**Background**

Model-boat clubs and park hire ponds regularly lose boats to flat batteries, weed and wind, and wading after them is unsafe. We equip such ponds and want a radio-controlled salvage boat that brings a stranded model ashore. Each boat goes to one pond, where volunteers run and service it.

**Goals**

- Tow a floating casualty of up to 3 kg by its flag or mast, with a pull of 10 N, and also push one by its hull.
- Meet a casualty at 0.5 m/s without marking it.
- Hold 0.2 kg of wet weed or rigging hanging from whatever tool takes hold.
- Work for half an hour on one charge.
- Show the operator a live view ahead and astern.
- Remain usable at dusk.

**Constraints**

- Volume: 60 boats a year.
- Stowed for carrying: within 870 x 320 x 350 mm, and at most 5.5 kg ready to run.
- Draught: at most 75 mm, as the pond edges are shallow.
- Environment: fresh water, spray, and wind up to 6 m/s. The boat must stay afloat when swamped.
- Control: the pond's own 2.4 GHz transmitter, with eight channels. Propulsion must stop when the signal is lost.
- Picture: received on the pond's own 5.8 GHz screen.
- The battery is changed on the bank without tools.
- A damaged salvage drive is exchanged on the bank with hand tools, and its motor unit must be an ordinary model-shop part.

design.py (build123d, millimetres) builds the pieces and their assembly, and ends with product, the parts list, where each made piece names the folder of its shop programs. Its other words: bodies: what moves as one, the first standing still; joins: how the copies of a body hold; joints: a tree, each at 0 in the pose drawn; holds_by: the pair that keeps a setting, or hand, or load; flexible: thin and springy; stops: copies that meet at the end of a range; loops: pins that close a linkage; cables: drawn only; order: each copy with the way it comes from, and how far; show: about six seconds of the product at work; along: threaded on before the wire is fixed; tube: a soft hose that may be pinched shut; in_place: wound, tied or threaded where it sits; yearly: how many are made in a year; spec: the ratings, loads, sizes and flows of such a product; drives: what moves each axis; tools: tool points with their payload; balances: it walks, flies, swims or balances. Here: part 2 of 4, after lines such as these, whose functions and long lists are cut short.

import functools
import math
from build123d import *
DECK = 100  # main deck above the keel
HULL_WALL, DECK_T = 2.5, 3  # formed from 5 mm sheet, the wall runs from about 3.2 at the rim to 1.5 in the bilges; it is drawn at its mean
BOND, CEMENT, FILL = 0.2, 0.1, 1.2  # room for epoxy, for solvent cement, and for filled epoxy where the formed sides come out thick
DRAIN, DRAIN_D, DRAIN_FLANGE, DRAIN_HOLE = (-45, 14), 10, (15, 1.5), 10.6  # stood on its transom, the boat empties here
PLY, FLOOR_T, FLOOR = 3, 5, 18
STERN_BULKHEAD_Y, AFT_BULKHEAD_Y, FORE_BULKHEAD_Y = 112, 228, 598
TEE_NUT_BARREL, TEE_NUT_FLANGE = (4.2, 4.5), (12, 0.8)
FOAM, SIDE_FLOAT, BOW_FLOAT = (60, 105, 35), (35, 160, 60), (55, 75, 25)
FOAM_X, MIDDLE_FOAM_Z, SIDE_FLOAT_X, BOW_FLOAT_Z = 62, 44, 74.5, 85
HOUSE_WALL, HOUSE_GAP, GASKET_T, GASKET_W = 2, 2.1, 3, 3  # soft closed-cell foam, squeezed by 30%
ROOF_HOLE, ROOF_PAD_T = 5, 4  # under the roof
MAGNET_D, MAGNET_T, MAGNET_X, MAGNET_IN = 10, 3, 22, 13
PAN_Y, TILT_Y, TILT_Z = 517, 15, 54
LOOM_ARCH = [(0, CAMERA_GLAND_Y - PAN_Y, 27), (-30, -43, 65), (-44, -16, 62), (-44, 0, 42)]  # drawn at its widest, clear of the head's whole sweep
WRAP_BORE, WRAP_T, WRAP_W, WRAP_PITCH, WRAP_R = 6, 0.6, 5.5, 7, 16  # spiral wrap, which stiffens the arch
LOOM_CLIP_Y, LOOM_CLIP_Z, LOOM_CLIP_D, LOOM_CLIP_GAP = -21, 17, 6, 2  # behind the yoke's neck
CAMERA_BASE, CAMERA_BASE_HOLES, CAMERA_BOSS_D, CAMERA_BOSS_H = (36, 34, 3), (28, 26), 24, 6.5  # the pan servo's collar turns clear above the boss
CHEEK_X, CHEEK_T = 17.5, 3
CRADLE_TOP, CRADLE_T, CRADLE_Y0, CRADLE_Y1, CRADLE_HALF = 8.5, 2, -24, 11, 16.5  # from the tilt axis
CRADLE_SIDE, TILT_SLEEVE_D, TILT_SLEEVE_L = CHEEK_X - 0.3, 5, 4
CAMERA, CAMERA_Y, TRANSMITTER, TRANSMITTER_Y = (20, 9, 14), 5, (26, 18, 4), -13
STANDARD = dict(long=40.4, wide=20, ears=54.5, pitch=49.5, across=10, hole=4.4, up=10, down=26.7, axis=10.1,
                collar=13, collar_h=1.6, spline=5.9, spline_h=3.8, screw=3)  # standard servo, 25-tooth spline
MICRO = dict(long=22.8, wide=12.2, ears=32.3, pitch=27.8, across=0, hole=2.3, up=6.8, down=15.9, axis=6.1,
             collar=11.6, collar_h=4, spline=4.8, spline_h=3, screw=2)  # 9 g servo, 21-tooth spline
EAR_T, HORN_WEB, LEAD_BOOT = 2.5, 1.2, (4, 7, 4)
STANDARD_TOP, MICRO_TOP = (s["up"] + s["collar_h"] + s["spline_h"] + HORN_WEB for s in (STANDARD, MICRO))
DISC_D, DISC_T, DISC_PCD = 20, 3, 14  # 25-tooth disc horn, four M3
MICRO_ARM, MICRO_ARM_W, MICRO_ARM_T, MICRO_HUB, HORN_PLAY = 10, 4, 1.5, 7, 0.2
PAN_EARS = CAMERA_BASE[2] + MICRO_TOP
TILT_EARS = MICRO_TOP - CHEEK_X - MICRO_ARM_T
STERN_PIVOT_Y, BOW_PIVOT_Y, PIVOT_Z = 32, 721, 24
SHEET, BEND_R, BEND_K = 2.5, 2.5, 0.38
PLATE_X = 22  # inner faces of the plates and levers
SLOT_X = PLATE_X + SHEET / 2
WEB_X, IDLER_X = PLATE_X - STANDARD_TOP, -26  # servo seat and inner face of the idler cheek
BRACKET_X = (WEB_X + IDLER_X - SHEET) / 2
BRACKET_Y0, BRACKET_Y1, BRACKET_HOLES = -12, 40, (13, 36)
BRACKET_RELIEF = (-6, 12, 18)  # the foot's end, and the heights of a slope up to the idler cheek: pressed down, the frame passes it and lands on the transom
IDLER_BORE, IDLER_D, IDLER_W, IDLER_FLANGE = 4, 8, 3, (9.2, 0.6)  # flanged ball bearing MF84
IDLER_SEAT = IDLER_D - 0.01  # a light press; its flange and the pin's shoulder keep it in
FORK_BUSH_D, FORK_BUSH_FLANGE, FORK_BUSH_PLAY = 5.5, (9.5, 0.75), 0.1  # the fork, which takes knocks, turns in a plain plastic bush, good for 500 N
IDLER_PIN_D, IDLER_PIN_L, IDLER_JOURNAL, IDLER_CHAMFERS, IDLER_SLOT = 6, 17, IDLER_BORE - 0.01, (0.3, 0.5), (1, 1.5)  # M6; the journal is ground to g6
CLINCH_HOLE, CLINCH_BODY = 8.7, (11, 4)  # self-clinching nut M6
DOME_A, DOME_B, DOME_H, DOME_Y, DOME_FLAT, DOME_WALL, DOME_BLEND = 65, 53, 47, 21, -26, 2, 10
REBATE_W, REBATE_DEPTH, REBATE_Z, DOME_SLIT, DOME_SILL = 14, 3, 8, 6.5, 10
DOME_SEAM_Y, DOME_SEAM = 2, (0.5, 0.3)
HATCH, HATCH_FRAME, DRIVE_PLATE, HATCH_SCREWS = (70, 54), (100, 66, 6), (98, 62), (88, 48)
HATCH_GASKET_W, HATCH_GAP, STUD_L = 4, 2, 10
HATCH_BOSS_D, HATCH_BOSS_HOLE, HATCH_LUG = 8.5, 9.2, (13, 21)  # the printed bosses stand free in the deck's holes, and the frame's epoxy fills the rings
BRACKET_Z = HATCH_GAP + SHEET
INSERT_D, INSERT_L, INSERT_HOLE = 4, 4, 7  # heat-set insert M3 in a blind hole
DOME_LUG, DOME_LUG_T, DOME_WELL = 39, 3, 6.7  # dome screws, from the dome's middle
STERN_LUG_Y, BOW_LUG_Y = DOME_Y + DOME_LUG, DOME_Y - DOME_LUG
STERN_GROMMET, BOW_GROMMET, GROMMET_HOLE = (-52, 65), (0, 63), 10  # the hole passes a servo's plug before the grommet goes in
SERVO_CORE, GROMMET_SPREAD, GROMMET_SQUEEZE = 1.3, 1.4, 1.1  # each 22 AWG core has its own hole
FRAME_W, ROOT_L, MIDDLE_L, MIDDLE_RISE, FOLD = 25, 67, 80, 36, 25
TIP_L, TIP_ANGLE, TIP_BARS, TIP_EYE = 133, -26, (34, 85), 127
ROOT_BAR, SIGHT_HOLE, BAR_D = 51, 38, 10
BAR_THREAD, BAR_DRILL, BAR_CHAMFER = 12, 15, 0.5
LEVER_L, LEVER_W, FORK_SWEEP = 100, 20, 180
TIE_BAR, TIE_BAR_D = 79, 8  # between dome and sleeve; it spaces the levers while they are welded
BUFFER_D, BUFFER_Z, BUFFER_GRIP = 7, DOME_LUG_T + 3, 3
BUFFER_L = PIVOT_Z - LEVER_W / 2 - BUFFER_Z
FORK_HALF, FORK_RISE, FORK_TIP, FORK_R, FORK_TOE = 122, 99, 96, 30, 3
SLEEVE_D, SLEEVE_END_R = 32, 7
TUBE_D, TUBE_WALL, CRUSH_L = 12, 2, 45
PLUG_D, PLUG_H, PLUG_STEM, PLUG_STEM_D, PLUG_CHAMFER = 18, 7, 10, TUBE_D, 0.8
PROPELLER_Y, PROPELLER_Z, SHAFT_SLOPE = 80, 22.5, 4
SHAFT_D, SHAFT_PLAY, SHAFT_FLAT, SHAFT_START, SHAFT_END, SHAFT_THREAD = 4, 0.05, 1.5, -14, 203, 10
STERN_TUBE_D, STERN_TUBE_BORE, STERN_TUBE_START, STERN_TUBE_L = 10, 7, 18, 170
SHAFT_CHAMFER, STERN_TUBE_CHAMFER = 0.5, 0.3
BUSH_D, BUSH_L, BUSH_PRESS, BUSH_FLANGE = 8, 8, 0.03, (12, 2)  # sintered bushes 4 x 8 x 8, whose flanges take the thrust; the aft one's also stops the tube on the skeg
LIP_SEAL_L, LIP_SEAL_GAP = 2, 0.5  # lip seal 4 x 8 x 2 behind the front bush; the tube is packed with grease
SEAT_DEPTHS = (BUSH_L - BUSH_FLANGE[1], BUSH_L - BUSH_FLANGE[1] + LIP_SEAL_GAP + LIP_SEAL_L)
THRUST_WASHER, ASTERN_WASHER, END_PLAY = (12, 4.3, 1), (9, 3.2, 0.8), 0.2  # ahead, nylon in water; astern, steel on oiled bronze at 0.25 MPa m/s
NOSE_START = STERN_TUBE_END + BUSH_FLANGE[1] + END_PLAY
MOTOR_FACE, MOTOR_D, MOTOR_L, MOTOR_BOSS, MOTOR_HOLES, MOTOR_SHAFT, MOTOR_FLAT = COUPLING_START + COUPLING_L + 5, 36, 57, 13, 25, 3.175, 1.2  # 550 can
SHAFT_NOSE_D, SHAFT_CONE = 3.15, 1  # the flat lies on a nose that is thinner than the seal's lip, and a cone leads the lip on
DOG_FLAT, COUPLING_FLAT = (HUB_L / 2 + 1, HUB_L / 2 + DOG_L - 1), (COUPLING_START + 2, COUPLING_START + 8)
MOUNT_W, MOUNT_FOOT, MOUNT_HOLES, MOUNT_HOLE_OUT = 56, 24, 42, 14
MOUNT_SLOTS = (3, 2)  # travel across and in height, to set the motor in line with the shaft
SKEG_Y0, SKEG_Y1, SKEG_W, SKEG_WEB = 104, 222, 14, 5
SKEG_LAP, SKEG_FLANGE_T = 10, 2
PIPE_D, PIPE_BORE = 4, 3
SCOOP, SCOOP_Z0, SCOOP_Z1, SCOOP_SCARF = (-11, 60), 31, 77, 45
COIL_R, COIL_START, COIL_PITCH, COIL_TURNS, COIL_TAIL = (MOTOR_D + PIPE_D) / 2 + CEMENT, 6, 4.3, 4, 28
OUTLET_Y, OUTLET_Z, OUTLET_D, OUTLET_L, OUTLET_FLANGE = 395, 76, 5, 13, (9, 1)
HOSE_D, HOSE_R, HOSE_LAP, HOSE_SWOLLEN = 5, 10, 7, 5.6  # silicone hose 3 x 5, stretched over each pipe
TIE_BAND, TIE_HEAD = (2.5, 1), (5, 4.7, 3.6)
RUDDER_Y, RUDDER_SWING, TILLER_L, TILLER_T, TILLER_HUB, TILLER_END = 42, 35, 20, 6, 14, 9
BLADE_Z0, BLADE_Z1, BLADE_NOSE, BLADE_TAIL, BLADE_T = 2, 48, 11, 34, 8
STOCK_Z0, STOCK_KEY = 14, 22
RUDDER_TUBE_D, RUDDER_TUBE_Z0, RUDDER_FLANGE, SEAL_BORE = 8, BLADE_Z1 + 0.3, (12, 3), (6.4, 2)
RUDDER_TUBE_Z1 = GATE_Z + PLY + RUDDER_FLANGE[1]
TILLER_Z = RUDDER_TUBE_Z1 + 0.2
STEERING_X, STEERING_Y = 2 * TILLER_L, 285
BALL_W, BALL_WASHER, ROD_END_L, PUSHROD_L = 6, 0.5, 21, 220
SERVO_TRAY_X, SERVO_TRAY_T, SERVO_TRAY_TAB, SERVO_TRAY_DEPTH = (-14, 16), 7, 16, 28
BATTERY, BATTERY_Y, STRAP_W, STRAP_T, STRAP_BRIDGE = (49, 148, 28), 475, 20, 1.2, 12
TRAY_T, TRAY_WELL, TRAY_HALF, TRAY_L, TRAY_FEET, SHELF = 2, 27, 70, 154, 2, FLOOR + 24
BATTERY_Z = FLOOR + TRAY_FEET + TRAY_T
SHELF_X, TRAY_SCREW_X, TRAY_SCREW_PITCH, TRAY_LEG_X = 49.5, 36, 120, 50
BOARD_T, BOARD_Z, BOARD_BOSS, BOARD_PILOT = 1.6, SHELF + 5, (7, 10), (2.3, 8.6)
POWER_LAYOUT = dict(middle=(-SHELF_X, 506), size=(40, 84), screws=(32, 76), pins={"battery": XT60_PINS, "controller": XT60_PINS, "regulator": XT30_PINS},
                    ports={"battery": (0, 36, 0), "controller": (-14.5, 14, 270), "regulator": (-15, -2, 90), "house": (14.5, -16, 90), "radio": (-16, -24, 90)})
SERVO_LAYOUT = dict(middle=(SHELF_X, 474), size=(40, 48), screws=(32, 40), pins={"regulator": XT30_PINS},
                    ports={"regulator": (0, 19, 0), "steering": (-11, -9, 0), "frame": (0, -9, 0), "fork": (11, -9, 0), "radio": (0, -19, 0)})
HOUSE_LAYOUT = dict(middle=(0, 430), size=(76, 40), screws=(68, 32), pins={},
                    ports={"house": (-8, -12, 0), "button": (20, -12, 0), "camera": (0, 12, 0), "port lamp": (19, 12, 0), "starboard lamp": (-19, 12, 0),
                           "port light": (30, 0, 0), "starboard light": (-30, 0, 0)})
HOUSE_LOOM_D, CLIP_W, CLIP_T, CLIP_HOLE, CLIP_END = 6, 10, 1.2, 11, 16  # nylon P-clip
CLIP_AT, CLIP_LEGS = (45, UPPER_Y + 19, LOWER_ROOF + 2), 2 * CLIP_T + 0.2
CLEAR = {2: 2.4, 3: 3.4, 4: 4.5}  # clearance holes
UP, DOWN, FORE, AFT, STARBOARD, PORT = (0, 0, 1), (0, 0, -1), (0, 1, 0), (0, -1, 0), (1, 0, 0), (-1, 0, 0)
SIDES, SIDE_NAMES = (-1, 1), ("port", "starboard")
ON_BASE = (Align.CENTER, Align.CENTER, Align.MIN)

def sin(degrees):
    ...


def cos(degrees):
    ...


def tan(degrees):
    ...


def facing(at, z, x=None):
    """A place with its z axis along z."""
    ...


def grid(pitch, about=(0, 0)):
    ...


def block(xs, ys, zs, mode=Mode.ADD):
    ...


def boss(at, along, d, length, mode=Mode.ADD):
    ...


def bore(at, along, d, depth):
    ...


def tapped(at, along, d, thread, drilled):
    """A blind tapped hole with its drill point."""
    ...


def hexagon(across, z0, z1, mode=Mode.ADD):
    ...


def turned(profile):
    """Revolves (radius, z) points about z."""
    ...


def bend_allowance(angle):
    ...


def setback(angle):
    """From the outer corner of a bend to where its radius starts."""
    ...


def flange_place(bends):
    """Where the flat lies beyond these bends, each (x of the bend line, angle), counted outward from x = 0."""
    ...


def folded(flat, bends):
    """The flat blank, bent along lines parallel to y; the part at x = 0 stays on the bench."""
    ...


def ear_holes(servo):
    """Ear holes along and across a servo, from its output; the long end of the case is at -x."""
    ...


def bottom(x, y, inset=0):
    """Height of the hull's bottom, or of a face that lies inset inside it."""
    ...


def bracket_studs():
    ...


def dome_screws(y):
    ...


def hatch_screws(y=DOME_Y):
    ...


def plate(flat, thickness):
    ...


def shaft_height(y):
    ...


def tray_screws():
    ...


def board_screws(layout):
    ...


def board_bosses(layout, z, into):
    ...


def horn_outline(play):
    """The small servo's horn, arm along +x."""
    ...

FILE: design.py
def make_camera_yoke():
    seat, low = PAN_EARS - EAR_T, CAMERA_BOSS_H + 1.5
    holes = [-x for x, _ in ear_holes(MICRO)]
    y0, y1 = min(holes) - 3.5, max(holes) + 4.5
    outer, shoulder = CHEEK_X + CHEEK_T, seat + 7
    with BuildPart() as yoke:
        with BuildSketch(Plane.XZ.offset(-y0)):  # the floor flares out into two cheeks
            half = [(10, low), (10, seat - 3), (outer, shoulder - 1), (outer, TILT_Z + 6), (CHEEK_X, TILT_Z + 6), (CHEEK_X, shoulder + 1), (9, seat)]
            Polygon(*half, *[(-x, z) for x, z in reversed(half)], align=None)
        extrude(amount=y0 - y1)
        with BuildSketch(Plane.YZ) as side:
            Polygon((y0, low), (y1, low), (y1, TILT_Z + 5.5), (TILT_Y - 5, TILT_Z + 5.5), (y0, shoulder + 7), align=None)
            fillet(side.vertices().group_by(Axis.Y)[-1], 5)
            with BuildSketch(mode=Mode.PRIVATE) as window:
                Polygon((y0 + 5, shoulder + 3), (y1 - 5, shoulder + 3), (y1 - 5, TILT_Z - 12), (TILT_Y - 11, TILT_Z - 12), align=None)
                fillet(window.vertices(), 1.5)
            add(window.sketch, mode=Mode.SUBTRACT)
        extrude(amount=outer, both=True, mode=Mode.INTERSECT)
        with BuildSketch(Plane.XZ.offset(-y1)):  # spray shield ahead of the pan servo
            half = [(9, seat - 1), (13, seat + 3.5), (10, PAN_EARS + MICRO["down"])]
            Polygon(*half, *[(-x, z) for x, z in reversed(half)], align=None)
        extrude(amount=1.6)
        clip = LOOM_CLIP_D + 3  # the loom's cores go into it one by one
        block((-clip / 2, clip / 2), (y0 - 3, y0 + 0.5), (seat - 3, LOOM_CLIP_Z))
        block((-clip / 2, clip / 2), (LOOM_CLIP_Y, y0), (LOOM_CLIP_Z, LOOM_CLIP_Z + 3))
        boss((0, LOOM_CLIP_Y, LOOM_CLIP_Z), UP, clip, 3)
        bore((0, LOOM_CLIP_Y, LOOM_CLIP_Z), UP, LOOM_CLIP_D, 3)
        block((-LOOM_CLIP_GAP / 2, LOOM_CLIP_GAP / 2), (LOOM_CLIP_Y - clip, LOOM_CLIP_Y), (LOOM_CLIP_Z, LOOM_CLIP_Z + 3), Mode.SUBTRACT)
        reach = MICRO["wide"] / 2 + BOND
        block((-reach, reach), (-MICRO["axis"] - BOND, MICRO["long"] - MICRO["axis"] + BOND), (0, seat), Mode.SUBTRACT)
        for y in holes:
            bore((0, y, seat), DOWN, 1.7, 6.2)
        with BuildSketch(Plane.YZ.offset(-CHEEK_X)):  # the tilt horn slides into this groove from above
            with Locations((TILT_Y, TILT_Z)):
                add(horn_outline(HORN_PLAY), rotation=-90)
                Rectangle(MICRO_HUB + 2 * HORN_PLAY, 10, align=(Align.CENTER, Align.MIN))
        extrude(amount=-MICRO_ARM_T, mode=Mode.SUBTRACT)
        bore((0, TILT_Y, TILT_Z), PORT, CLEAR[2], outer)
        bore((0, TILT_Y, TILT_Z), STARBOARD, TILT_SLEEVE_D + 0.3, outer)
    return yoke.part


def make_camera_cradle():
    """About the tilt axis."""
    under, heel = CRADLE_TOP - CRADLE_T, TILT_EARS + MICRO["down"] + 0.3
    with BuildPart() as cradle:
        block((-CRADLE_HALF, CRADLE_HALF), (CRADLE_Y0, CRADLE_Y1), (under, CRADLE_TOP))
        for side in SIDES:  # clips beside the transmitter
            block((side * CRADLE_HALF, side * (CRADLE_HALF - 2)), (TRANSMITTER_Y - 3, TRANSMITTER_Y + 9), (under, CRADLE_TOP + 10))
        for y, _ in ear_holes(MICRO):  # posts for the servo's ears
            block((TILT_EARS, TILT_EARS + 7), (y - 2.3, y + 2.3), (-3, under))
            bore((TILT_EARS, y, 0), STARBOARD, 1.7, 7)
        with BuildSketch(Plane.YZ.offset(heel)):
            Circle(5)
            Rectangle(10, under, align=(Align.CENTER, Align.MIN))
            Circle(INSERT_D / 2, mode=Mode.SUBTRACT)
        extrude(amount=CRADLE_SIDE - heel)
    return cradle.part


# Salvage drives


LEAD_WAY = Vector(-22, 14).normalized()  # the stern servo's lead leaves its dome


def dome_body(inset):
    with BuildPart() as body:
        with BuildSketch():
            with Locations((0, DOME_Y)):
                Ellipse(DOME_A - inset, DOME_B - inset)
            Rectangle(DOME_A, 4 * DOME_B, align=(Align.MAX, Align.CENTER), mode=Mode.INTERSECT)
        revolve(axis=Axis.Y, revolution_arc=180)
        block((-DOME_A - 1, DOME_A + 1), (DOME_FLAT + inset, 2 * DOME_A), (-1, DOME_H - inset), Mode.INTERSECT)
        fillet(body.faces().filter_by(Plane.XY).sort_by(Axis.Z)[-1].edges(), DOME_BLEND - inset)
    return body.part


def bands(width, z0=-1):
    with BuildPart() as pair:
        for side in SIDES:
            block((side * SLOT_X - width / 2, side * SLOT_X + width / 2), (-2 * DOME_A, 2 * DOME_A), (z0, DOME_A))
    return pair.part


def dome(lug_y):
    """Its slits end above the lugs, and run out at the other end so that it drops over the plates."""
    closed = math.copysign(2 * DOME_A, lug_y)
    with BuildPart() as shell:
        add(dome_body(0))
        add(dome_body(DOME_WALL) - bands(REBATE_W + 2 * DOME_WALL), mode=Mode.SUBTRACT)
        add(dome_body(DOME_WALL + REBATE_DEPTH) & bands(REBATE_W + 2 * DOME_WALL + 1), mode=Mode.SUBTRACT)
        add(bands(REBATE_W, REBATE_Z) - dome_body(REBATE_DEPTH), mode=Mode.SUBTRACT)
        with BuildPart(mode=Mode.PRIVATE) as seams:  # a fine seam runs up each flank
            for side in SIDES:
                block((side * (SLOT_X + REBATE_W / 2), side * DOME_A), (DOME_SEAM_Y - DOME_SEAM[0] / 2, DOME_SEAM_Y + DOME_SEAM[0] / 2), (-1, DOME_A))
        add(seams.part - dome_body(DOME_SEAM[1]), mode=Mode.SUBTRACT)
        with BuildPart(mode=Mode.PRIVATE) as lugs:
            for x, y in dome_screws(lug_y):
                block((x - 5, x + 5), (y - math.copysign(4, y), closed), (0, DOME_LUG_T))
                if lug_y == BOW_LUG_Y:  # a well for the fork's buffer
                    boss((x, y, 0), UP, DOME_WELL + 3, BUFFER_Z + BUFFER_GRIP)
        add(lugs.part & dome_body(1))
        for x, y in dome_screws(lug_y):
            slit = (x - DOME_SLIT / 2, x + DOME_SLIT / 2)
            block(slit, (DOME_Y, closed), (DOME_SILL, DOME_A), Mode.SUBTRACT)
            block(slit, (DOME_Y, -closed), (-1, DOME_A), Mode.SUBTRACT)
            block((x - REBATE_W / 2, x + REBATE_W / 2), (DOME_Y - 28, DOME_Y + 28), (DOME_H - 12, DOME_A), Mode.SUBTRACT)
            bore((x, y, 0), UP, CLEAR[3], DOME_LUG_T)
            bore((x, y, DOME_LUG_T), UP, DOME_WELL, DOME_H)
        if lug_y == STERN_LUG_Y:  # way for the servo's lead, and a drain
            bore(Vector(*STERN_GROMMET, 4.5) - LEAD_WAY * 21, LEAD_WAY, 10, 18)
    return shell.part


def make_stern_dome():
    return dome(STERN_LUG_Y)


def make_bow_dome():
    return dome(BOW_LUG_Y)


BRACKET_FLAT = (WEB_X - IDLER_X + SHEET) / 2 - setback(90)
BRACKET_BENDS = [(side * (BRACKET_FLAT + bend_allowance(90) / 2), 90) for side in SIDES]
CLINCH_AT = (IDLER_X - SHEET - BRACKET_X, 0, PIVOT_Z - BRACKET_Z)


def up_flange(z):
    """Where a height above the deck lies on the bracket's blank."""
    return BRACKET_FLAT + bend_allowance(90) + z - BRACKET_Z - setback(90)


def bracket_flat():
    near, far = -STANDARD["axis"] - 0.25, STANDARD["long"] - STANDARD["axis"] + 0.25
    sill, top, post = up_flange(PIVOT_Z - STANDARD["wide"] / 2 - 0.25), up_flange(PIVOT_Z + STANDARD["wide"] / 2), near - 9.2
    foot, low, high = BRACKET_RELIEF
    with BuildSketch() as flat:
        Polygon((-up_flange(16), BRACKET_Y1), (-up_flange(PIVOT_Z + 9), 7), (-up_flange(PIVOT_Z + 9), BRACKET_Y0),
                (-up_flange(high), BRACKET_Y0), (-up_flange(low), foot), (-4, foot), (-4, post),
                (top, post), (top, near), (sill, near), (sill, far), (top, far), (top, BRACKET_Y1), align=None)
        fillet([v for v in flat.vertices() if v.X < -up_flange(PIVOT_Z)], 7)
        fillet([v for v in flat.vertices() if abs(v.Y - post) < 0.01 or v.X > top - 0.01], 2)
        with Locations(*[(up_flange(PIVOT_Z + across), -along) for along, across in ear_holes(STANDARD)]):
            Circle(CLEAR[4] / 2, mode=Mode.SUBTRACT)
    return flat.sketch


def make_drive_bracket():
    with BuildPart() as bracket:
        add(folded(bracket_flat(), BRACKET_BENDS))
        bore(CLINCH_AT, STARBOARD, CLINCH_HOLE, SHEET)
        for x, y in bracket_studs():
            bore((x - BRACKET_X, y, 0), UP, CLEAR[3], SHEET)
    return bracket.part


def make_hatch_frame():
    """Under the deck, whose top is z = 0; its bosses stand up through it, so that no screw hole leads into the hull."""
    wide, long, thick = HATCH_FRAME
    with BuildPart() as frame:
        with BuildSketch(Plane.XY.offset(-DECK_T)):
            RectangleRounded(wide, long, 6)
            with Locations(*dome_screws(DOME_LUG - 4)):
                RectangleRounded(*HATCH_LUG, 4)
            RectangleRounded(*HATCH, 4, mode=Mode.SUBTRACT)
        extrude(amount=-thick)
        for places, top in ((hatch_screws(0), HATCH_GAP), (dome_screws(DOME_LUG), 0)):
            for x, y in places:
                boss((x, y, -DECK_T), UP, HATCH_BOSS_D, DECK_T + top)
                bore((x, y, top), DOWN, INSERT_D, INSERT_HOLE)
    return frame.part


def hatch_gasket_flat():
    with BuildSketch() as flat:
        RectangleRounded(HATCH[0] + 2 * HATCH_GASKET_W, HATCH[1] + 2 * HATCH_GASKET_W, 4 + HATCH_GASKET_W)
        RectangleRounded(*HATCH, 4, mode=Mode.SUBTRACT)
    return flat.sketch


def make_hatch_gasket():
    return plate(hatch_gasket_flat(), GASKET_T)


def drive_plate_flat():
    with BuildSketch() as flat:
        with Locations((0, DOME_Y)):
            RectangleRounded(*DRIVE_PLATE, 6)
        with Locations(*hatch_screws()):
            Circle(CLEAR[3] / 2, mode=Mode.SUBTRACT)
    return flat.sketch


def make_drive_plate():
    with BuildPart() as lid:
        extrude(drive_plate_flat(), SHEET)
        with Locations(*[(x, y, SHEET) for x, y in bracket_studs()]):
            Hole(3 / 2)  # for flush self-clinching studs M3
    return lid.part


def make_idler_pin():
    """Its shoulder lies on z = 0, and the journal points up."""
    (nose, edge), journal, outer, tail = IDLER_CHAMFERS, IDLER_JOURNAL / 2, IDLER_PIN_D / 2, IDLER_W - IDLER_PIN_L
    with BuildPart() as pin:
        turned([(0, IDLER_W), (journal - nose, IDLER_W), (journal, IDLER_W - nose), (journal, 0), (outer - edge, 0), (outer, -edge),
                (outer, tail + edge), (outer - edge, tail), (0, tail)])
        block((-outer, outer), (-IDLER_SLOT[0] / 2, IDLER_SLOT[0] / 2), (tail, tail + IDLER_SLOT[1]), Mode.SUBTRACT)
    return pin.part


def disc_screws():
    return [(DISC_PCD / 2 * cos(a), DISC_PCD / 2 * sin(a)) for a in (45, 135, 225, 315)]


HORN_HOLES = [((0, 0), 6), *[(place, CLEAR[3]) for place in disc_screws()]]


KNEE_FLAT = ROOT_L + MIDDLE_L / cos(FOLD)


def frame_bends(way):
    return [(ROOT_L, way * FOLD), (KNEE_FLAT, -way * FOLD)]


def on_tip(along, across=0):
    """A point of the frame plate's tip, on the blank."""
    return (KNEE_FLAT + along * cos(TIP_ANGLE) - across * sin(TIP_ANGLE), MIDDLE_RISE + along * sin(TIP_ANGLE) + across * cos(TIP_ANGLE))


TIP_PLACE = flange_place(frame_bends(1))
SPLAY = (TIP_PLACE * Pos(KNEE_FLAT, 0)).position.Z
TIP_SHORT = KNEE_FLAT - (TIP_PLACE * Pos(KNEE_FLAT, 0)).position.X


def frame_flat(driven):
    zone, half = bend_allowance(FOLD) / 2, FRAME_W / 2
    knee = half / cos(TIP_ANGLE)

    def edge(side):
        return [(0, side * half), (ROOT_L + zone, side * half), (KNEE_FLAT - zone, MIDDLE_RISE + side * knee),
                (KNEE_FLAT + zone, MIDDLE_RISE + side * knee), on_tip(TIP_L, side * half)]

    with BuildSketch() as flat:
        Polygon(*edge(-1), *reversed(edge(1)), align=None)
        fillet(flat.vertices().sort_by(Axis.X)[-2:], 5)
        Circle(half)
        with Locations((ROOT_BAR, 0), *[on_tip(at) for at in TIP_BARS]):
            Circle(CLEAR[4] / 2, mode=Mode.SUBTRACT)
        with Locations(on_tip(TIP_EYE)):
            Circle(CLEAR[3] / 2, mode=Mode.SUBTRACT)
        with Locations((SIGHT_HOLE, 0)):
            Circle(3 / 2, mode=Mode.SUBTRACT)
        for place, d in HORN_HOLES if driven else []:
            with Locations(place):
                Circle(d / 2, mode=Mode.SUBTRACT)
    return flat.sketch


def make_driven_plate():
    with BuildPart() as side:
        add(folded(frame_flat(True), frame_bends(1)))
    return side.part


def make_idler_plate():
    with BuildPart() as side:
        add(folded(frame_flat(False), frame_bends(-1)))
        bore((0, 0, 0), UP, IDLER_SEAT, SHEET)
    return side.part


def cross_bar(length, d=BAR_D):
    with BuildPart() as bar:
        Cylinder(d / 2, length)
        chamfer(bar.edges().filter_by(GeomType.CIRCLE), BAR_CHAMFER)
        for side in SIDES:
            tapped((0, 0, side * length / 2), (0, 0, -side), 4, BAR_THREAD, BAR_DRILL)
    return bar.part


ROOT_BAR_L, TIP_BAR_L = 2 * PLATE_X, 2 * (PLATE_X + SPLAY)


def make_root_bar():
    return cross_bar(ROOT_BAR_L)


def make_tip_bar():
    return cross_bar(TIP_BAR_L)


def make_tie_bar():
    return cross_bar(ROOT_BAR_L, TIE_BAR_D)


def lever_flat():
    """Its open end straddles the tube. Both levers' pivot holes are drilled in one line after welding."""
    with BuildSketch() as flat:
        with Locations((LEVER_L / 2, 0)):
            SlotCenterToCenter(LEVER_L, LEVER_W)
        Circle(FRAME_W / 2 - 1)
        with Locations((LEVER_L + LEVER_W / 2, 0)):
            SlotCenterToCenter(LEVER_W, TUBE_D + BOND, mode=Mode.SUBTRACT)
        with Locations((TIE_BAR, 0)):
            Circle(CLEAR[4] / 2, mode=Mode.SUBTRACT)
    return flat.sketch


def make_driven_lever():
    with BuildPart() as lever:
        extrude(lever_flat(), SHEET)
        for (x, y), d in HORN_HOLES:
            bore((x, y, 0), UP, d, SHEET)
    return lever.part


def make_idler_lever():
    with BuildPart() as lever:
        extrude(lever_flat(), SHEET)
        bore((0, 0, 0), UP, FORK_BUSH_D, SHEET)
    return lever.part


def arm_corners(side, short=0):
    """One arm's centre line from the end of the cross tube: up, then along +y to so far short of its tip."""
    return [(side * FORK_HALF, 0, 0), (side * FORK_HALF, 0, FORK_RISE), arm_tip(side, short).position]


def arm_tip(side, short=0):
    way = Vector(side * sin(FORK_TOE), cos(FORK_TOE), 0)
    return facing(Vector(side * FORK_HALF, 0, FORK_RISE) + way * (FORK_TIP - short), way)


def bent(corners, outer, inner, radius=FORK_R):
    with BuildPart() as swept:
        with BuildLine() as path:
            FilletPolyline(*corners, radius=radius)
        with BuildSketch(Plane(corners[0], z_dir=Vector(corners[1]) - Vector(corners[0]))):
            Circle(outer / 2)
            Circle(inner / 2, mode=Mode.SUBTRACT)
        sweep(path=path.wire())
    return swept.part


def make_fork_tube():
    with BuildPart() as tube:
        add(bent([*reversed(arm_corners(-1, CRUSH_L)), *arm_corners(1, CRUSH_L)], TUBE_D, TUBE_D - 2 * TUBE_WALL))
        chamfer([end.outer_wire().edge() for end in tube.faces().filter_by(GeomType.PLANE)], BAR_CHAMFER)
    return tube.part


def arm_sleeve(side):
    with BuildPart() as sleeve:
        add(bent([(side * (PLATE_X + SHEET), 0, 0), *arm_corners(side)], SLEEVE_D, TUBE_D + 0.1))
        end = sleeve.faces().filter_by(GeomType.PLANE).sort_by(Axis.Y)[-1]
        fillet(end.outer_wire().edges(), SLEEVE_END_R)
    return sleeve.part


def make_driven_sleeve():
    return arm_sleeve(1)


def make_idler_sleeve():
    return arm_sleeve(-1)


def make_middle_sleeve():
    """Slit along its underside to go over the tube between the levers, and glued shut."""
    with BuildPart() as sleeve:
        Cylinder(SLEEVE_D / 2, 2 * PLATE_X)
        Cylinder(TUBE_D / 2 + 0.05, 2 * PLATE_X, mode=Mode.SUBTRACT)
        block((0, SLEEVE_D), (-BOND / 2, BOND / 2), (-PLATE_X, PLATE_X), Mode.SUBTRACT)
    return sleeve.part


PLUG_RIM = 1.5
PLUG_R = ((PLUG_D / 2) ** 2 + (PLUG_H - PLUG_RIM) ** 2) / (2 * (PLUG_H - PLUG_RIM))


def make_tip_plug():
    with BuildPart() as plug:
        with BuildSketch(Plane.XZ):
            with BuildLine():
                Polyline((0, PLUG_H), (0, -PLUG_STEM), (PLUG_STEM_D / 2 - PLUG_CHAMFER, -PLUG_STEM), (PLUG_STEM_D / 2, PLUG_CHAMFER - PLUG_STEM),
                         (PLUG_STEM_D / 2, 0), (PLUG_D / 2, 0), (PLUG_D / 2, PLUG_RIM))
                RadiusArc((PLUG_D / 2, PLUG_RIM), (0, PLUG_H), -PLUG_R)
            make_face()
        revolve(axis=Axis.Z)
    return plug.part


# Drive line and steering
SHAFT_WAY = Vector(0, cos(SHAFT_SLOPE), sin(SHAFT_SLOPE))
SHAFT_LINE = facing((0, PROPELLER_Y, PROPELLER_Z), SHAFT_WAY, PORT)  # z forward along the shaft, y up


def on_shaft(along, x=0, y=0):
    return SHAFT_LINE * Pos(x, y, along)


def along_keel(low, high, lap):
    """A plate that follows the hull's bottom, low to high above it, and reaches lap beyond the skeg."""
    ys = [SKEG_Y0 - lap - 2 + k * (SKEG_Y1 - SKEG_Y0 + 2 * lap + 4) / 14 for k in range(15)]
    with BuildPart() as strip:
        with BuildSketch(Plane.YZ):
            with BuildLine():
                under, over = (Spline(*[(y, bottom(0, y) + up) for y in ys]) for up in (low, high))
                Line(under @ 0, over @ 0)
                Line(under @ 1, over @ 1)
            make_face()
        extrude(amount=SKEG_W + lap, both=True)
        extrude(skeg_plan(lap), DECK, mode=Mode.INTERSECT)
    return strip.part


def skeg_plan(lap):
    with BuildSketch(Plane.XY.offset(-1)) as plan:
        with Locations((0, (SKEG_Y0 + SKEG_Y1) / 2)):
            SlotOverall(SKEG_Y1 - SKEG_Y0 + 2 * lap, SKEG_W + 2 * lap, rotation=90)
    return plan.sketch


def make_skeg():
    with BuildPart() as skeg:
        with BuildSketch(Plane.YZ):  # the fin, on which the stern rests ashore
            Polygon((SKEG_Y0 + 6, 0), (SKEG_Y1 - 40, 0), (SKEG_Y1 - 8, bottom(0, SKEG_Y1 - 8) - 1), (SKEG_Y1 - 8, shaft_height(SKEG_Y1)),
                    ((SKEG_Y0 + SKEG_Y1) / 2, bottom(0, (SKEG_Y0 + SKEG_Y1) / 2) + 3), (SKEG_Y0 + 2, bottom(0, SKEG_Y0 + 2) + 3), (SKEG_Y0 + 2, 12), align=None)
        extrude(amount=SKEG_WEB / 2, both=True)
        boss(on_shaft(STERN_TUBE_START).position, SHAFT_WAY, SKEG_W - 0.4, SKEG_Y1 - SKEG_Y0)
        add(along_keel(-1, 6, 0))  # the plug that fills the slot in the hull
        add(along_keel(-BOND - SKEG_FLANGE_T, -BOND, SKEG_LAP))  # its flange laps the skin outside, and the boat's weight presses it on
        bore(on_shaft(0).position, SHAFT_WAY, STERN_TUBE_D + BOND, SKEG_Y1)
    return skeg.part

def make_stern_tube():
    with BuildPart() as tube:
        Cylinder(STERN_TUBE_D / 2, STERN_TUBE_L, align=ON_BASE)
        chamfer(tube.edges().filter_by(GeomType.CIRCLE), STERN_TUBE_CHAMFER)
        bore((0, 0, 0), UP, STERN_TUBE_BORE, STERN_TUBE_L)
        bore((0, 0, 0), UP, BUSH_D, SEAT_DEPTHS[0])
        bore((0, 0, STERN_TUBE_L), DOWN, BUSH_D, SEAT_DEPTHS[1])
    return tube.part


JOURNAL_D = SHAFT_D - SHAFT_PLAY


def make_propeller_shaft():
    screw, journal, nose, neck = SHAFT_D / 2, JOURNAL_D / 2, SHAFT_NOSE_D / 2, SHAFT_START + SHAFT_THREAD  # M4
    with BuildPart() as shaft:
        turned([(0, SHAFT_START), (screw - SHAFT_CHAMFER, SHAFT_START), (screw, SHAFT_START + SHAFT_CHAMFER), (screw, neck), (journal, neck), (journal, NOSE_START - SHAFT_CONE),
                (nose, NOSE_START), (nose, SHAFT_END - SHAFT_CHAMFER), (nose - SHAFT_CHAMFER, SHAFT_END), (0, SHAFT_END)])
        for flat, span in ((SHAFT_FLAT, DOG_FLAT), (MOTOR_FLAT, COUPLING_FLAT)):
            block((-SHAFT_D, SHAFT_D), (flat, SHAFT_D), span, Mode.SUBTRACT)
    return shaft.part


def mount_corner():
    """Where the motor's face, carried down, meets the floor."""
    face = on_shaft(MOTOR_FACE).position
    return face.Y + (face.Z - FLOOR) * tan(SHAFT_SLOPE)


MOUNT_ANGLE = 90 + SHAFT_SLOPE
MOUNT_BENDS = [(MOUNT_HOLE_OUT + bend_allowance(MOUNT_ANGLE) / 2, MOUNT_ANGLE)]


def mount_flat():
    """The foot's screws lie on x = 0."""
    axis = MOUNT_HOLE_OUT + bend_allowance(MOUNT_ANGLE) + (on_shaft(MOTOR_FACE).position.Z - FLOOR) / cos(SHAFT_SLOPE) - setback(MOUNT_ANGLE)
    with BuildSketch() as flat:
        half = [(MOUNT_HOLE_OUT - MOUNT_FOOT + 3, MOUNT_W / 2), (axis - 4, MOUNT_W / 2), (axis + MOTOR_D / 2 - 2, MOTOR_D / 2 - 4)]
        Polygon(*reversed(half), *[(x, -y) for x, y in half], align=None)
        fillet(flat.vertices(), 4)
        with Locations((0, -MOUNT_HOLES / 2), (0, MOUNT_HOLES / 2)):
            SlotCenterToCenter(MOUNT_SLOTS[0], CLEAR[3], rotation=90, mode=Mode.SUBTRACT)
        with Locations((axis, -MOTOR_HOLES / 2), (axis, MOTOR_HOLES / 2)):
            SlotCenterToCenter(MOUNT_SLOTS[1], CLEAR[3], mode=Mode.SUBTRACT)
        with Locations((axis, 0)):
            SlotCenterToCenter(MOUNT_SLOTS[1], MOTOR_BOSS + BOND, mode=Mode.SUBTRACT)
    return flat.sketch


def make_motor_mount():
    with BuildPart() as mount:
        add(folded(mount_flat(), MOUNT_BENDS))
    return mount.part


def make_water_scoop():
    """Its scarfed mouth looks forward, at the propeller."""
    with BuildPart() as pipe:
        boss((0, 0, SCOOP_Z1), DOWN, PIPE_D, SCOOP_Z1)
        Hole(PIPE_BORE / 2)
        split(bisect_by=Plane((0, 0, SCOOP_Z0), z_dir=(0, -sin(SCOOP_SCARF), cos(SCOOP_SCARF))))
    return pipe.part


def make_rudder_tube():
    with BuildPart() as tube:
        boss((0, 0, RUDDER_TUBE_Z0), UP, RUDDER_TUBE_D, RUDDER_TUBE_Z1 - RUDDER_TUBE_Z0)
        chamfer(tube.edges().sort_by(Axis.Z)[0], SHAFT_CHAMFER)
        boss((0, 0, RUDDER_TUBE_Z1), DOWN, *RUDDER_FLANGE)
        bore((0, 0, 0), UP, SHAFT_D, DECK)
        bore((0, 0, RUDDER_TUBE_Z1), DOWN, *SEAL_BORE)
    return tube.part


STOCK_Z1 = TILLER_Z + TILLER_T + 1.5
STOCK_FLATS = [(STOCK_Z0, STOCK_Z0 + STOCK_KEY), (TILLER_Z + 1, TILLER_Z + TILLER_T - 1)]


def make_rudder_stock():
    with BuildPart() as stock:
        boss((0, 0, STOCK_Z0), UP, JOURNAL_D, STOCK_Z1 - STOCK_Z0)
        chamfer(stock.edges().filter_by(GeomType.CIRCLE), SHAFT_CHAMFER)
        for flat in STOCK_FLATS:
            block((-SHAFT_FLAT, -SHAFT_D), (-SHAFT_D, SHAFT_D), flat, Mode.SUBTRACT)
    return stock.part


def make_rudder_blade():
    with BuildPart() as blade:
        with BuildSketch(Plane.XY.offset(BLADE_Z0)):
            with BuildLine():
                Spline((0.6, -BLADE_TAIL), (BLADE_T * 0.36, -BLADE_TAIL / 2), (BLADE_T / 2, 0), (0, BLADE_NOSE), (-BLADE_T / 2, 0), (-BLADE_T * 0.36, -BLADE_TAIL / 2), (-0.6, -BLADE_TAIL))
                Line((0.6, -BLADE_TAIL), (-0.6, -BLADE_TAIL))
            make_face()
        extrude(amount=BLADE_Z1 - BLADE_Z0, dir=UP)
        bore((0, 0, STOCK_Z0), UP, SHAFT_D + BOND, BLADE_Z1)
        block((-SHAFT_FLAT - BOND / 2, -SHAFT_D / 2 - 0.3), (-SHAFT_D / 2, SHAFT_D / 2), (STOCK_Z0, STOCK_Z0 + STOCK_KEY - 1))  # keys on the stock's flat
    return blade.part


def tiller_outline():
    with BuildSketch() as outline:
        with BuildLine():
            slope = math.degrees(math.acos((TILLER_HUB - TILLER_END) / 2 / TILLER_L))
            hub = CenterArc((0, 0), TILLER_HUB / 2, slope, 360 - 2 * slope)
            end = CenterArc((TILLER_L, 0), TILLER_END / 2, -slope, 2 * slope)
            Line(hub @ 1, end @ 0)
            Line(end @ 1, hub @ 0)
        make_face()
    return outline.sketch


def make_tiller():
    with BuildPart() as tiller:
        extrude(tiller_outline(), TILLER_T, dir=UP)
        bore((0, 0, 0), UP, SHAFT_D, TILLER_T)
        bore((TILLER_L, 0, 0), UP, 3, TILLER_T)  # M3
        bore((0, 0, TILLER_T / 2), PORT, 3, TILLER_HUB)  # M3
    return tiller.part


def make_servo_tray():
    """From the steering servo's output, its seat on z = 0. It is open to port, and the servo slides in from there with its lead on."""
    wall, (port_side, starboard_side) = AFT_BULKHEAD_Y + PLY - STEERING_Y, SERVO_TRAY_X
    front, case = max(x for x, _ in ear_holes(STANDARD)) + 5, STANDARD["wide"] / 2 + 0.3
    with BuildPart() as tray:
        with BuildSketch(Plane.YZ.offset(port_side)):
            Polygon((wall, 0), (wall, -SERVO_TRAY_DEPTH), (wall + 4, -SERVO_TRAY_DEPTH), (front, -SERVO_TRAY_T), (front, 0), align=None)
        extrude(amount=starboard_side - port_side, dir=STARBOARD)
        block((-case, case), (wall + 3, front), (-SERVO_TRAY_T, -SERVO_TRAY_DEPTH), Mode.SUBTRACT)
        block((port_side, case), (STANDARD["axis"] - STANDARD["long"] - 0.3, STANDARD["axis"] + 0.3), (0, -SERVO_TRAY_DEPTH), Mode.SUBTRACT)
        block((port_side, case), (STANDARD["axis"], front), (-SERVO_TRAY_T, -SERVO_TRAY_DEPTH), Mode.SUBTRACT)
        block((-SERVO_TRAY_TAB / 2, SERVO_TRAY_TAB / 2), (wall - PLY, wall), (0, -SERVO_TRAY_T))
        for y, x in ear_holes(STANDARD):
            bore((x, y, 0), DOWN, 2.8, SERVO_TRAY_T)
    return tray.part


# Battery tray and boards


def make_equipment_tray():
    y0, y1, outer = BATTERY_Y - TRAY_L / 2, BATTERY_Y + TRAY_L / 2, TRAY_WELL + TRAY_T
    with BuildPart() as tray:
        with BuildSketch(Plane.XZ.offset(-y0)):  # a well for the battery between two raised shelves
            half = [(TRAY_WELL, BATTERY_Z), (TRAY_WELL, SHELF), (TRAY_HALF, SHELF), (TRAY_HALF, SHELF - TRAY_T), (outer, SHELF - TRAY_T),
                    (outer, FLOOR), (TRAY_WELL, FLOOR), (TRAY_WELL, FLOOR + TRAY_FEET)]
            Polygon(*half, *[(-x, z) for x, z in reversed(half)], align=None)
        extrude(amount=TRAY_L, dir=FORE)
        for ends in ((y0, y0 + TRAY_T), (y1 - TRAY_T, y1)):
            block((-outer, outer), ends, (FLOOR, BATTERY_Z + 8))
        for side in SIDES:  # two windows, through which a finger passes the strap under the bridge between them
            block((side * STRAP_BRIDGE / 2, side * TRAY_WELL), (BATTERY_Y - STRAP_W / 2 - 1, BATTERY_Y + STRAP_W / 2 + 1), (FLOOR, BATTERY_Z), Mode.SUBTRACT)
        for side, layout in zip(SIDES, (POWER_LAYOUT, SERVO_LAYOUT)):  # a leg under each shelf, and a rib under each pair of board screws, take the push and pull on the plugs
            block((side * (TRAY_LEG_X - TRAY_T), side * TRAY_LEG_X), (y0, y1), (FLOOR, SHELF))
            with BuildSketch(*[Plane.XZ.offset(-y) for y in {y for _, y in board_screws(layout)}]) as ribs:
                Polygon(*[(side * x, z) for x, z in ((outer, FLOOR), (TRAY_LEG_X, FLOOR), (TRAY_HALF, SHELF - 2 * TRAY_T), (TRAY_HALF, SHELF), (outer, SHELF))], align=None)
            extrude(ribs.sketch, TRAY_T / 2, both=True)
        for x, y in tray_screws():
            block((math.copysign(outer, x), math.copysign(TRAY_LEG_X, x)), (y - 10, y + 10), (FLOOR, FLOOR + SHEET))
            bore((x, y, FLOOR), UP, CLEAR[3], SHEET)
            bore((x, y, SHELF), DOWN, 7, TRAY_T)  # for the driver
        for layout in (POWER_LAYOUT, SERVO_LAYOUT):
            board_bosses(layout, BOARD_Z, DOWN)
    return tray.part


def port(layout, name):
    x, y, turn = layout["ports"][name]
    return Pos(x, y) * Rot(0, 0, turn)


def bare_board(layout):
    with BuildPart() as board:
        with BuildSketch():
            Rectangle(*layout["size"])
            with Locations(*grid(layout["screws"])):
                Circle(3.2 / 2, mode=Mode.SUBTRACT)
            for name, (pitch, hole) in layout["pins"].items():
                with Locations(port(layout, name)):
                    with GridLocations(pitch, 0, 2, 1):
                        Circle(hole / 2, mode=Mode.SUBTRACT)
        extrude(amount=BOARD_T)
    return board.part


def make_power_board():
    return bare_board(POWER_LAYOUT)


def make_servo_board():
    return bare_board(SERVO_LAYOUT)


def make_house_board():
    return bare_board(HOUSE_LAYOUT)


# Standard parts
CAP_HEADS = {2: (3.8, 2, 1.5), 3: (5.5, 3, 2.5), 4: (7, 4, 3)}  # ISO 4762: diameter, height, key
PAN_HEADS = {2: (4, 1.6), 2.2: (4.2, 1.8), 2.9: (5.5, 2.4), 3.5: (6.7, 2.9)}
NUT_SIZES = {3: (5.5, 2.4, 4), 4: (7, 3.2, 5), 6: (10, 3, 0)}  # spanner size, height, height with a nylon insert


def make_cap_screw(d, length):
    head, high, key = CAP_HEADS[d]
    tip = 0.12 * d
    with BuildPart() as screw:
        turned([(0, -length), (d / 2 - tip, -length), (d / 2, tip - length), (d / 2, 0), (head / 2, 0), (head / 2, 0.9 * high), (0.45 * head, high), (0, high)])
        hexagon(key, 0.45 * high, high, Mode.SUBTRACT)
    return screw.part


def make_pan_screw(d, length, tapping=True):
    head, high = PAN_HEADS[d]
    point, tip = (0.8 * d, 0.1 * d) if tapping else (0.12 * d, 0.38 * d)
    with BuildPart() as screw:
        turned([(0, -length), (tip, -length), (d / 2, point - length), (d / 2, 0), (head / 2, 0), (head / 2, 0.55 * high), (0.32 * head, high), (0, high)])
        with BuildSketch(Plane.XY.offset(high)):
            Rectangle(head / 2, head / 8)
            Rectangle(head / 8, head / 2)
        extrude(amount=-high / 2, mode=Mode.SUBTRACT)
    return screw.part


def make_button_screw(length):
    """ISO 7380 M3."""
    with BuildPart() as screw:
        turned([(0, -length), (1.15, -length), (1.5, 0.35 - length), (1.5, 0), (2.85, 0), (2.85, 0.3), (2.2, 1.15), (1.3, 1.65), (0, 1.65)])
        hexagon(2, 0.6, 1.65, Mode.SUBTRACT)
    return screw.part


def make_clinch_stud():
    with BuildPart() as stud:
        turned([(0, 0), (1.5, 0), (1.5, STUD_L - 0.35), (1.15, STUD_L), (0, STUD_L)])
    return stud.part


def make_insert():
    with BuildPart() as insert:
        boss((0, 0, 0), DOWN, INSERT_D, INSERT_L)
        Hole(3 / 2)
    return insert.part


def make_set_screw(length):
    with BuildPart() as screw:
        turned([(0, -length), (1.15, -length), (1.5, 0.35 - length), (1.5, 0), (0, 0)])
        hexagon(1.5, -1.2, 0, Mode.SUBTRACT)
    return screw.part


def make_clinch_nut():
    with BuildPart() as nut:
        boss((0, 0, 0), UP, *CLINCH_BODY)
        boss((0, 0, 0), DOWN, CLINCH_HOLE, 0.9)
        Hole(6 / 2)
    return nut.part


def make_tee_nut():
    with BuildPart() as nut:
        boss((0, 0, 0), UP, *TEE_NUT_BARREL)
        boss((0, 0, 0), DOWN, *TEE_NUT_FLANGE)
        Hole(3 / 2)
    return nut.part


def make_nut(d, locking=False):
    across, high, over = NUT_SIZES[d]
    with BuildPart() as nut:
        hexagon(across, 0, high)
        if locking:
            turned([(0, high), (0.47 * across, high), (0.4 * across, over), (0, over)])
        Hole(d / 2)
    return nut.part


def ring(outer, inner, length):
    with BuildPart() as tube:
        Cylinder(outer / 2, length, align=ON_BASE)
        if inner:
            Hole(inner / 2)
    return tube.part


def make_thrust_washer():
    return ring(*THRUST_WASHER)


def make_ball_washer():
    return ring(7, 3.2, BALL_WASHER)


def make_astern_washer():
    return ring(*ASTERN_WASHER)


def make_fork_bush():
    """Its flange lies under z = 0; the bore is drawn as it is once pressed in."""
    with BuildPart() as bush:
        boss((0, 0, -FORK_BUSH_FLANGE[1]), UP, FORK_BUSH_D + BUSH_PRESS, IDLER_W)
        boss((0, 0, 0), DOWN, *FORK_BUSH_FLANGE)
        Hole(IDLER_BORE / 2 + 0.02)
    return bush.part


def make_flanged_bush():
    with BuildPart() as bush:
        boss((0, 0, -BUSH_FLANGE[1]), UP, BUSH_D + BUSH_PRESS, BUSH_L)
        boss((0, 0, 0), DOWN, *BUSH_FLANGE)
        Hole(SHAFT_D / 2)
        rims = bush.edges().filter_by(GeomType.CIRCLE).group_by(Axis.Z)
        chamfer(rims[0] + rims[-1], 0.2)
    return bush.part


def make_fork_buffer():
    return ring(BUFFER_D, 0, BUFFER_L)


def make_water_outlet():
    """Its flange lies under z = 0, outside the hull."""
    with BuildPart() as nipple:
        boss((0, 0, 0), UP, PIPE_D, OUTLET_L)
        boss((0, 0, 0), UP, OUTLET_D, OUTLET_L - HOSE_LAP - 1)
        boss((0, 0, 0), DOWN, *OUTLET_FLANGE)
        Hole(PIPE_BORE / 2)
    return nipple.part


def hose(start, corners, end):
    """From the mouth of one pipe to that of another; each mouth is a place that looks out of its pipe."""
    laps = [mouth * Pos(0, 0, -HOSE_LAP) for mouth in (start, end)]
    with BuildPart() as tube:
        add(bent([laps[0].position, *corners, laps[1].position], HOSE_D, PIPE_BORE, HOSE_R))
        with Locations(*laps):
            Cylinder(HOSE_SWOLLEN / 2, HOSE_LAP, align=ON_BASE)
            Cylinder(PIPE_D / 2 - 0.05, HOSE_LAP, align=ON_BASE, mode=Mode.SUBTRACT)
    return tube.part


def ahead_of(mouth, distance):
    return (mouth * Pos(0, 0, distance)).position


def make_supply_hose():
    """Through both bulkheads' notches, on the middle foam block."""
    x, z = SCOOP[0], MIDDLE_FOAM_Z + FOAM[2] + HOSE_D / 2 + 0.5
    turn = ahead_of(MOUTHS[1], 1.4 * HOSE_R)
    return hose(MOUTHS[0], [ahead_of(MOUTHS[0], 1.2 * HOSE_R), (x, STERN_BULKHEAD_Y - 8, z), (x, AFT_BULKHEAD_Y + 12, z), turn + (0, -25, 8), turn], MOUTHS[1])


def make_outlet_hose():
    """Round the front of the side float, and aft of the tray."""
    turn = ahead_of(MOUTHS[2], 2.1 * HOSE_R)
    return hose(MOUTHS[2], [turn, (turn.X, OUTLET_Y, turn.Z), ahead_of(MOUTHS[3], HOSE_R / 2)], MOUTHS[3])


def make_hose_tie():
    (wide, thick), grip = TIE_BAND, HOSE_SWOLLEN / 2 - 0.1
    with BuildPart() as tie:
        Cylinder(grip + thick, wide)
        with Locations((grip + thick / 2, 0)):
            Box(TIE_HEAD[2], TIE_HEAD[0], TIE_HEAD[1], align=(Align.MIN, Align.CENTER, Align.CENTER))
        Hole(grip)
    return tie.part


def make_loom_clip():
    """The loom runs along y; the lower leg lies on z = 0."""
    outer = HOUSE_LOOM_D / 2 + CLIP_T
    with BuildPart() as clip:
        boss((0, -CLIP_W / 2, outer), FORE, 2 * outer, CLIP_W)
        block((0, CLIP_END), (-CLIP_W / 2, CLIP_W / 2), (0, CLIP_LEGS))
        fillet(clip.edges().filter_by(Axis.Z).group_by(Axis.X)[-1], 4)
        bore((0, -CLIP_W / 2, outer), FORE, HOUSE_LOOM_D, CLIP_W)
        block((0, CLIP_END), (-CLIP_W, CLIP_W), (CLIP_T, CLIP_LEGS - CLIP_T), Mode.SUBTRACT)
        bore((CLIP_HOLE, 0, 0), UP, 4.4, CLIP_LEGS)
    return clip.part


def make_loom_wrap():
    """A band that winds round the camera's loom, from the gland over the arch."""
    with BuildLine() as arch:
        FilletPolyline(Vector(LOOM_ARCH[0]) - (0, 0, 6), *LOOM_ARCH, Vector(LOOM_ARCH[-1]) - (0, 0, 9), radius=WRAP_R)
    path, step, inner = arch.wire(), WRAP_PITCH / 14, WRAP_BORE / 2
    places = [Plane(path @ 0, STARBOARD, path % 0)]
    for k in range(1, int(path.length / step)):
        t = k * step / path.length
        way, aside = path % t, places[-1].x_dir
        places.append(Plane(path @ t, aside - way * aside.dot(way), way))
    wide, turn = round(WRAP_W / step), 360 * step / WRAP_PITCH
    stations = list(range(len(places) - wide))
    rails = [Edge.make_spline([places[first + k].from_local_coords((r * cos(k * turn), r * sin(k * turn), 0)) for k in stations], parameters=stations)
             for first, r in ((0, inner), (0, inner + WRAP_T), (wide, inner + WRAP_T), (wide, inner))]
    sides = [Face.make_surface_from_curves(a, b) for a, b in zip(rails, rails[1:] + rails[:1])]
    ends = [Face.make_surface_from_curves(*[Edge.make_line(a @ t, b @ t) for a, b in ((rails[0], rails[1]), (rails[3], rails[2]))]) for t in (0, 1)]
    with BuildPart() as wrap:
        add(Solid(Shell(sides + ends)).fix())
    return wrap.part


def make_drain_socket():
    """Its flange lies under z = 0, outside the hull."""
    with BuildPart() as socket:
        boss((0, 0, 0), UP, DRAIN_D, 3.5)
        boss((0, 0, 0), DOWN, *DRAIN_FLANGE)
        Hole(6 / 2)
    return socket.part


def make_drain_plug():
    """An O-ring lies under its knurled head, and is drawn as one with it"""
    with BuildPart() as plug:
        turned([(0, -4), (5.5, -4), (6, -3.5), (6, 0), (3, 0), (3, 4.5), (2.5, 5), (0, 5)])
    return plug.part


def make_lip_seal():
    """Its lip points aft, at the water."""
    lip, rim = SHAFT_D / 2 - 0.2, BUSH_D / 2 + 0.05
    with BuildPart() as seal:
        turned([(rim, 0), (rim, LIP_SEAL_L), (2.3, LIP_SEAL_L), (lip, 0.6), (2.2, 0.2), (2.8, 1.3), (3.3, 1.3), (3.3, 0)])
    return seal.part


def make_roof_plug():
    with BuildPart() as plug:
        turned([(0, -1.5), (4.5, -1.5), (4.5, 0), (ROOF_HOLE / 2 + 0.3, 0), (ROOF_HOLE / 2 + 0.3, ROOF_PAD_T - 1), (ROOF_HOLE / 2 - 0.3, ROOF_PAD_T), (0, ROOF_PAD_T)])
    return plug.part


def make_magnet():
    return ring(MAGNET_D, 0, MAGNET_T)


def make_tilt_sleeve():
    return ring(TILT_SLEEVE_D, 3.2, TILT_SLEEVE_L)


def make_pushrod():
    with BuildPart() as rod:
        Cylinder(1.5, PUSHROD_L, align=(Align.CENTER, Align.CENTER, Align.MAX))
    return rod.part


def make_stock_seal():
    with BuildPart() as seal:
        Torus(SHAFT_D / 2 + 0.75, 0.75)
    return seal.part


def make_idler_outer_ring():
    flange, thick = IDLER_FLANGE
    with BuildPart() as outer:
        turned([(3.2, -thick), (flange / 2, -thick), (flange / 2, 0), (IDLER_D / 2, 0), (IDLER_D / 2, IDLER_W - thick), (3.2, IDLER_W - thick),
                (3.2, IDLER_W - thick - 0.2), (2.65, IDLER_W - thick - 0.2), (2.65, 0.2 - thick), (3.2, 0.2 - thick)])
    return outer.part


def make_idler_inner_ring():
    with BuildPart() as inner:
        boss((0, 0, -IDLER_FLANGE[1]), UP, 5.2, IDLER_W)
        Hole(IDLER_BORE / 2)
    return inner.part


def core_holes(count, core, spread):
    with PolarLocations(spread, count):
        Hole(core / 2)


def make_grommet():
    """A slit leads to each core's hole; the squeeze in the deck shuts the slits, which are not drawn"""
    lip, neck = GROMMET_HOLE / 2 + 2, (GROMMET_HOLE + GROMMET_SQUEEZE) / 2
    with BuildPart() as grommet:
        turned([(0, 2), (lip - 1, 2), (lip, 1), (lip, 0), (neck, 0), (neck, -DECK_T), (lip - 1, -DECK_T), (lip - 1, -DECK_T - 0.5), (lip - 2.5, -DECK_T - 2), (0, -DECK_T - 2)])
        core_holes(3, SERVO_CORE, GROMMET_SPREAD)
    return grommet.part


def make_gland(size):
    thread, across, high, cores = size
    with BuildPart() as gland:
        hexagon(across, 0, 0.24 * high)
        hexagon(across, 0.36 * high, 0.72 * high)
        turned([(0, -6), (thread / 2, -6), (thread / 2, 0.72 * high), (0.48 * across, 0.72 * high), (0.46 * across, 0.9 * high), (0.36 * across, high), (0, high)])
        core_holes(*cores)
    return gland.part


def make_panel_nut(thread, across):
    with BuildPart() as nut:
        hexagon(across, -HOUSE_WALL - 3, -HOUSE_WALL)
        Hole(thread / 2)
    return nut.part


def make_button_body():
    with BuildPart() as body:
        turned([(0, -30), (8.5, -30), (8.5, -16), (9.5, -16), (9.5, 0), (11, 0), (11, 1.2), (10.2, 2), (8.5, 2), (8.5, 1.7), (7.35, 1.7), (7.35, -3), (0, -3)])
        with Locations((0, 0, -33.5)):
            with GridLocations(4.75, 0, 3, 1):
                Box(0.5, 2.8, 7)
    return body.part


def make_button_cap():
    with BuildPart() as cap:
        boss((0, 0, -0.5), UP, 14.5, 2.8)
        fillet(cap.edges().sort_by(Axis.Z)[-1], 0.25)
    return cap.part


def make_side_light():
    with BuildPart() as led:
        boss((0, 0, 0), UP, 5.8, 1)
        boss((0, 0, 0), UP, 5, 8.6)
        fillet(led.edges().sort_by(Axis.Z)[-1], 2.4)
        block((-1.5, 1.5), (-0.25, 0.25), (-4, 0))
    return led.part


# Bought units


def lead_exit(servo):
    return (servo["axis"], 0, 4 - servo["down"])


def make_servo_case(servo):
    """The ears' underside lies on z = 0, and the output turns about z."""
    middle, collar_top = servo["axis"] - servo["long"] / 2, servo["up"] + servo["collar_h"]
    with BuildPart() as case:
        with BuildSketch(Plane.XY.offset(-servo["down"])):
            with Locations((middle, 0)):
                RectangleRounded(servo["long"], servo["wide"], servo["wide"] / 20)
        extrude(amount=servo["down"] + servo["up"])
        with BuildSketch():
            with Locations((middle, 0)):
                RectangleRounded(servo["ears"], servo["wide"], servo["wide"] / 12)
            with Locations(*ear_holes(servo)):
                Circle(servo["hole"] / 2, mode=Mode.SUBTRACT)
        extrude(amount=EAR_T)
        boss((0, 0, servo["up"]), UP, servo["collar"], servo["collar_h"])
        boss((-0.6 * servo["collar"], 0, servo["up"]), UP, servo["wide"] / 2, servo["collar_h"])
        bore((0, 0, collar_top), DOWN, servo["spline"] + 0.2, 3)
    return case.part


def make_steering_case():
    with BuildPart() as case:
        add(make_servo_case(STANDARD))
        with Locations(lead_exit(STANDARD)):
            Box(*LEAD_BOOT, align=(Align.MIN, Align.CENTER, Align.CENTER))
    return case.part


def make_servo_output(servo):
    top = servo["up"] + servo["collar_h"] + servo["spline_h"]
    with BuildPart() as output:
        boss((0, 0, top), DOWN, servo["spline"], servo["spline_h"] + 2.9)
        bore((0, 0, top), DOWN, servo["screw"], 5.5)
    return output.part


def horn_hub(servo, d):
    low = servo["up"] + servo["collar_h"] + 0.5
    boss((0, 0, low), UP, d, servo["spline_h"] + HORN_WEB - 0.5)
    bore((0, 0, low), UP, servo["spline"], servo["spline_h"] - 0.5)
    bore((0, 0, low), UP, CLEAR[servo["screw"]], 10)


def make_disc_horn():
    with BuildPart() as horn:
        boss((0, 0, STANDARD_TOP), DOWN, DISC_D, DISC_T)
        horn_hub(STANDARD, 9)
        for x, y in disc_screws():
            bore((x, y, STANDARD_TOP), DOWN, 3, DISC_T)
    return horn.part


def make_steering_horn():
    with BuildPart() as horn:
        with BuildSketch(Plane.XY.offset(STANDARD_TOP - DISC_T)):
            with Locations((TILLER_L / 2, 0)):
                SlotCenterToCenter(TILLER_L, 7)
            with Locations((TILLER_L, 0)):
                Circle(1.5, mode=Mode.SUBTRACT)
        extrude(amount=DISC_T)
        horn_hub(STANDARD, 11)
    return horn.part


def make_micro_horn():
    with BuildPart() as horn:
        extrude(Pos(0, 0, MICRO_TOP - MICRO_ARM_T) * horn_outline(0), MICRO_ARM_T)
        horn_hub(MICRO, MICRO_HUB)
    return horn.part


def make_rod_end():
    """The ball's bore runs along z; the shank points to -y."""
    with BuildPart() as eye:
        Cylinder(6, 4.5)
        fillet(eye.edges().filter_by(GeomType.CIRCLE), 0.7)
        boss((0, -ROD_END_L, 0), FORE, 6.5, ROD_END_L - 5)
        bore((0, -ROD_END_L, 0), FORE, 3, 10.5)
        Sphere(4.02, mode=Mode.SUBTRACT)
    return eye.part


def make_rod_end_ball():
    with BuildPart() as ball:
        Sphere(3.97)
        Box(10, 10, BALL_W, mode=Mode.INTERSECT)
        Cylinder(1.5, 10, mode=Mode.SUBTRACT)
    return ball.part


MOTOR_TAB_X, MOTOR_TAB_L = 12, 6


def make_motor_can():
    with BuildPart() as motor:
        turned([(0, 4.5), (MOTOR_BOSS / 2, 4.5), (MOTOR_BOSS / 2, 0), (MOTOR_D / 2 - 1, 0), (MOTOR_D / 2, -1), (MOTOR_D / 2, 7 - MOTOR_L), (MOTOR_D / 2 - 0.5, 7 - MOTOR_L),
                (MOTOR_D / 2 - 0.5, -MOTOR_L), (MOTOR_BOSS / 2, -MOTOR_L), (MOTOR_BOSS / 2, -MOTOR_L - 3), (0, -MOTOR_L - 3)])
        bore((0, 0, 4.5), DOWN, MOTOR_SHAFT + 0.04, 12)
        for side in SIDES:
            bore((side * MOTOR_HOLES / 2, 0, 0), DOWN, 3, 6)
            block((side * MOTOR_TAB_X - 0.25, side * MOTOR_TAB_X + 0.25), (-2, 2), (-MOTOR_L, -MOTOR_L - MOTOR_TAB_L))
            block((-6, 6), (side * (MOTOR_D / 2 - 2), side * MOTOR_D), (-36, -46), Mode.SUBTRACT)  # cooling windows
    return motor.part


def coil_mouth(last):
    """The end of one of the coil's tails, which leave the top of the can on a tangent: the first to port, the last to starboard."""
    way = Vector(2 * math.pi * COIL_R, 0, -COIL_PITCH).normalized() * (1 if last else -1)
    return facing(Vector(0, COIL_R, -COIL_START - last * COIL_TURNS * COIL_PITCH) + way * COIL_TAIL, way, (0, 1, 0))
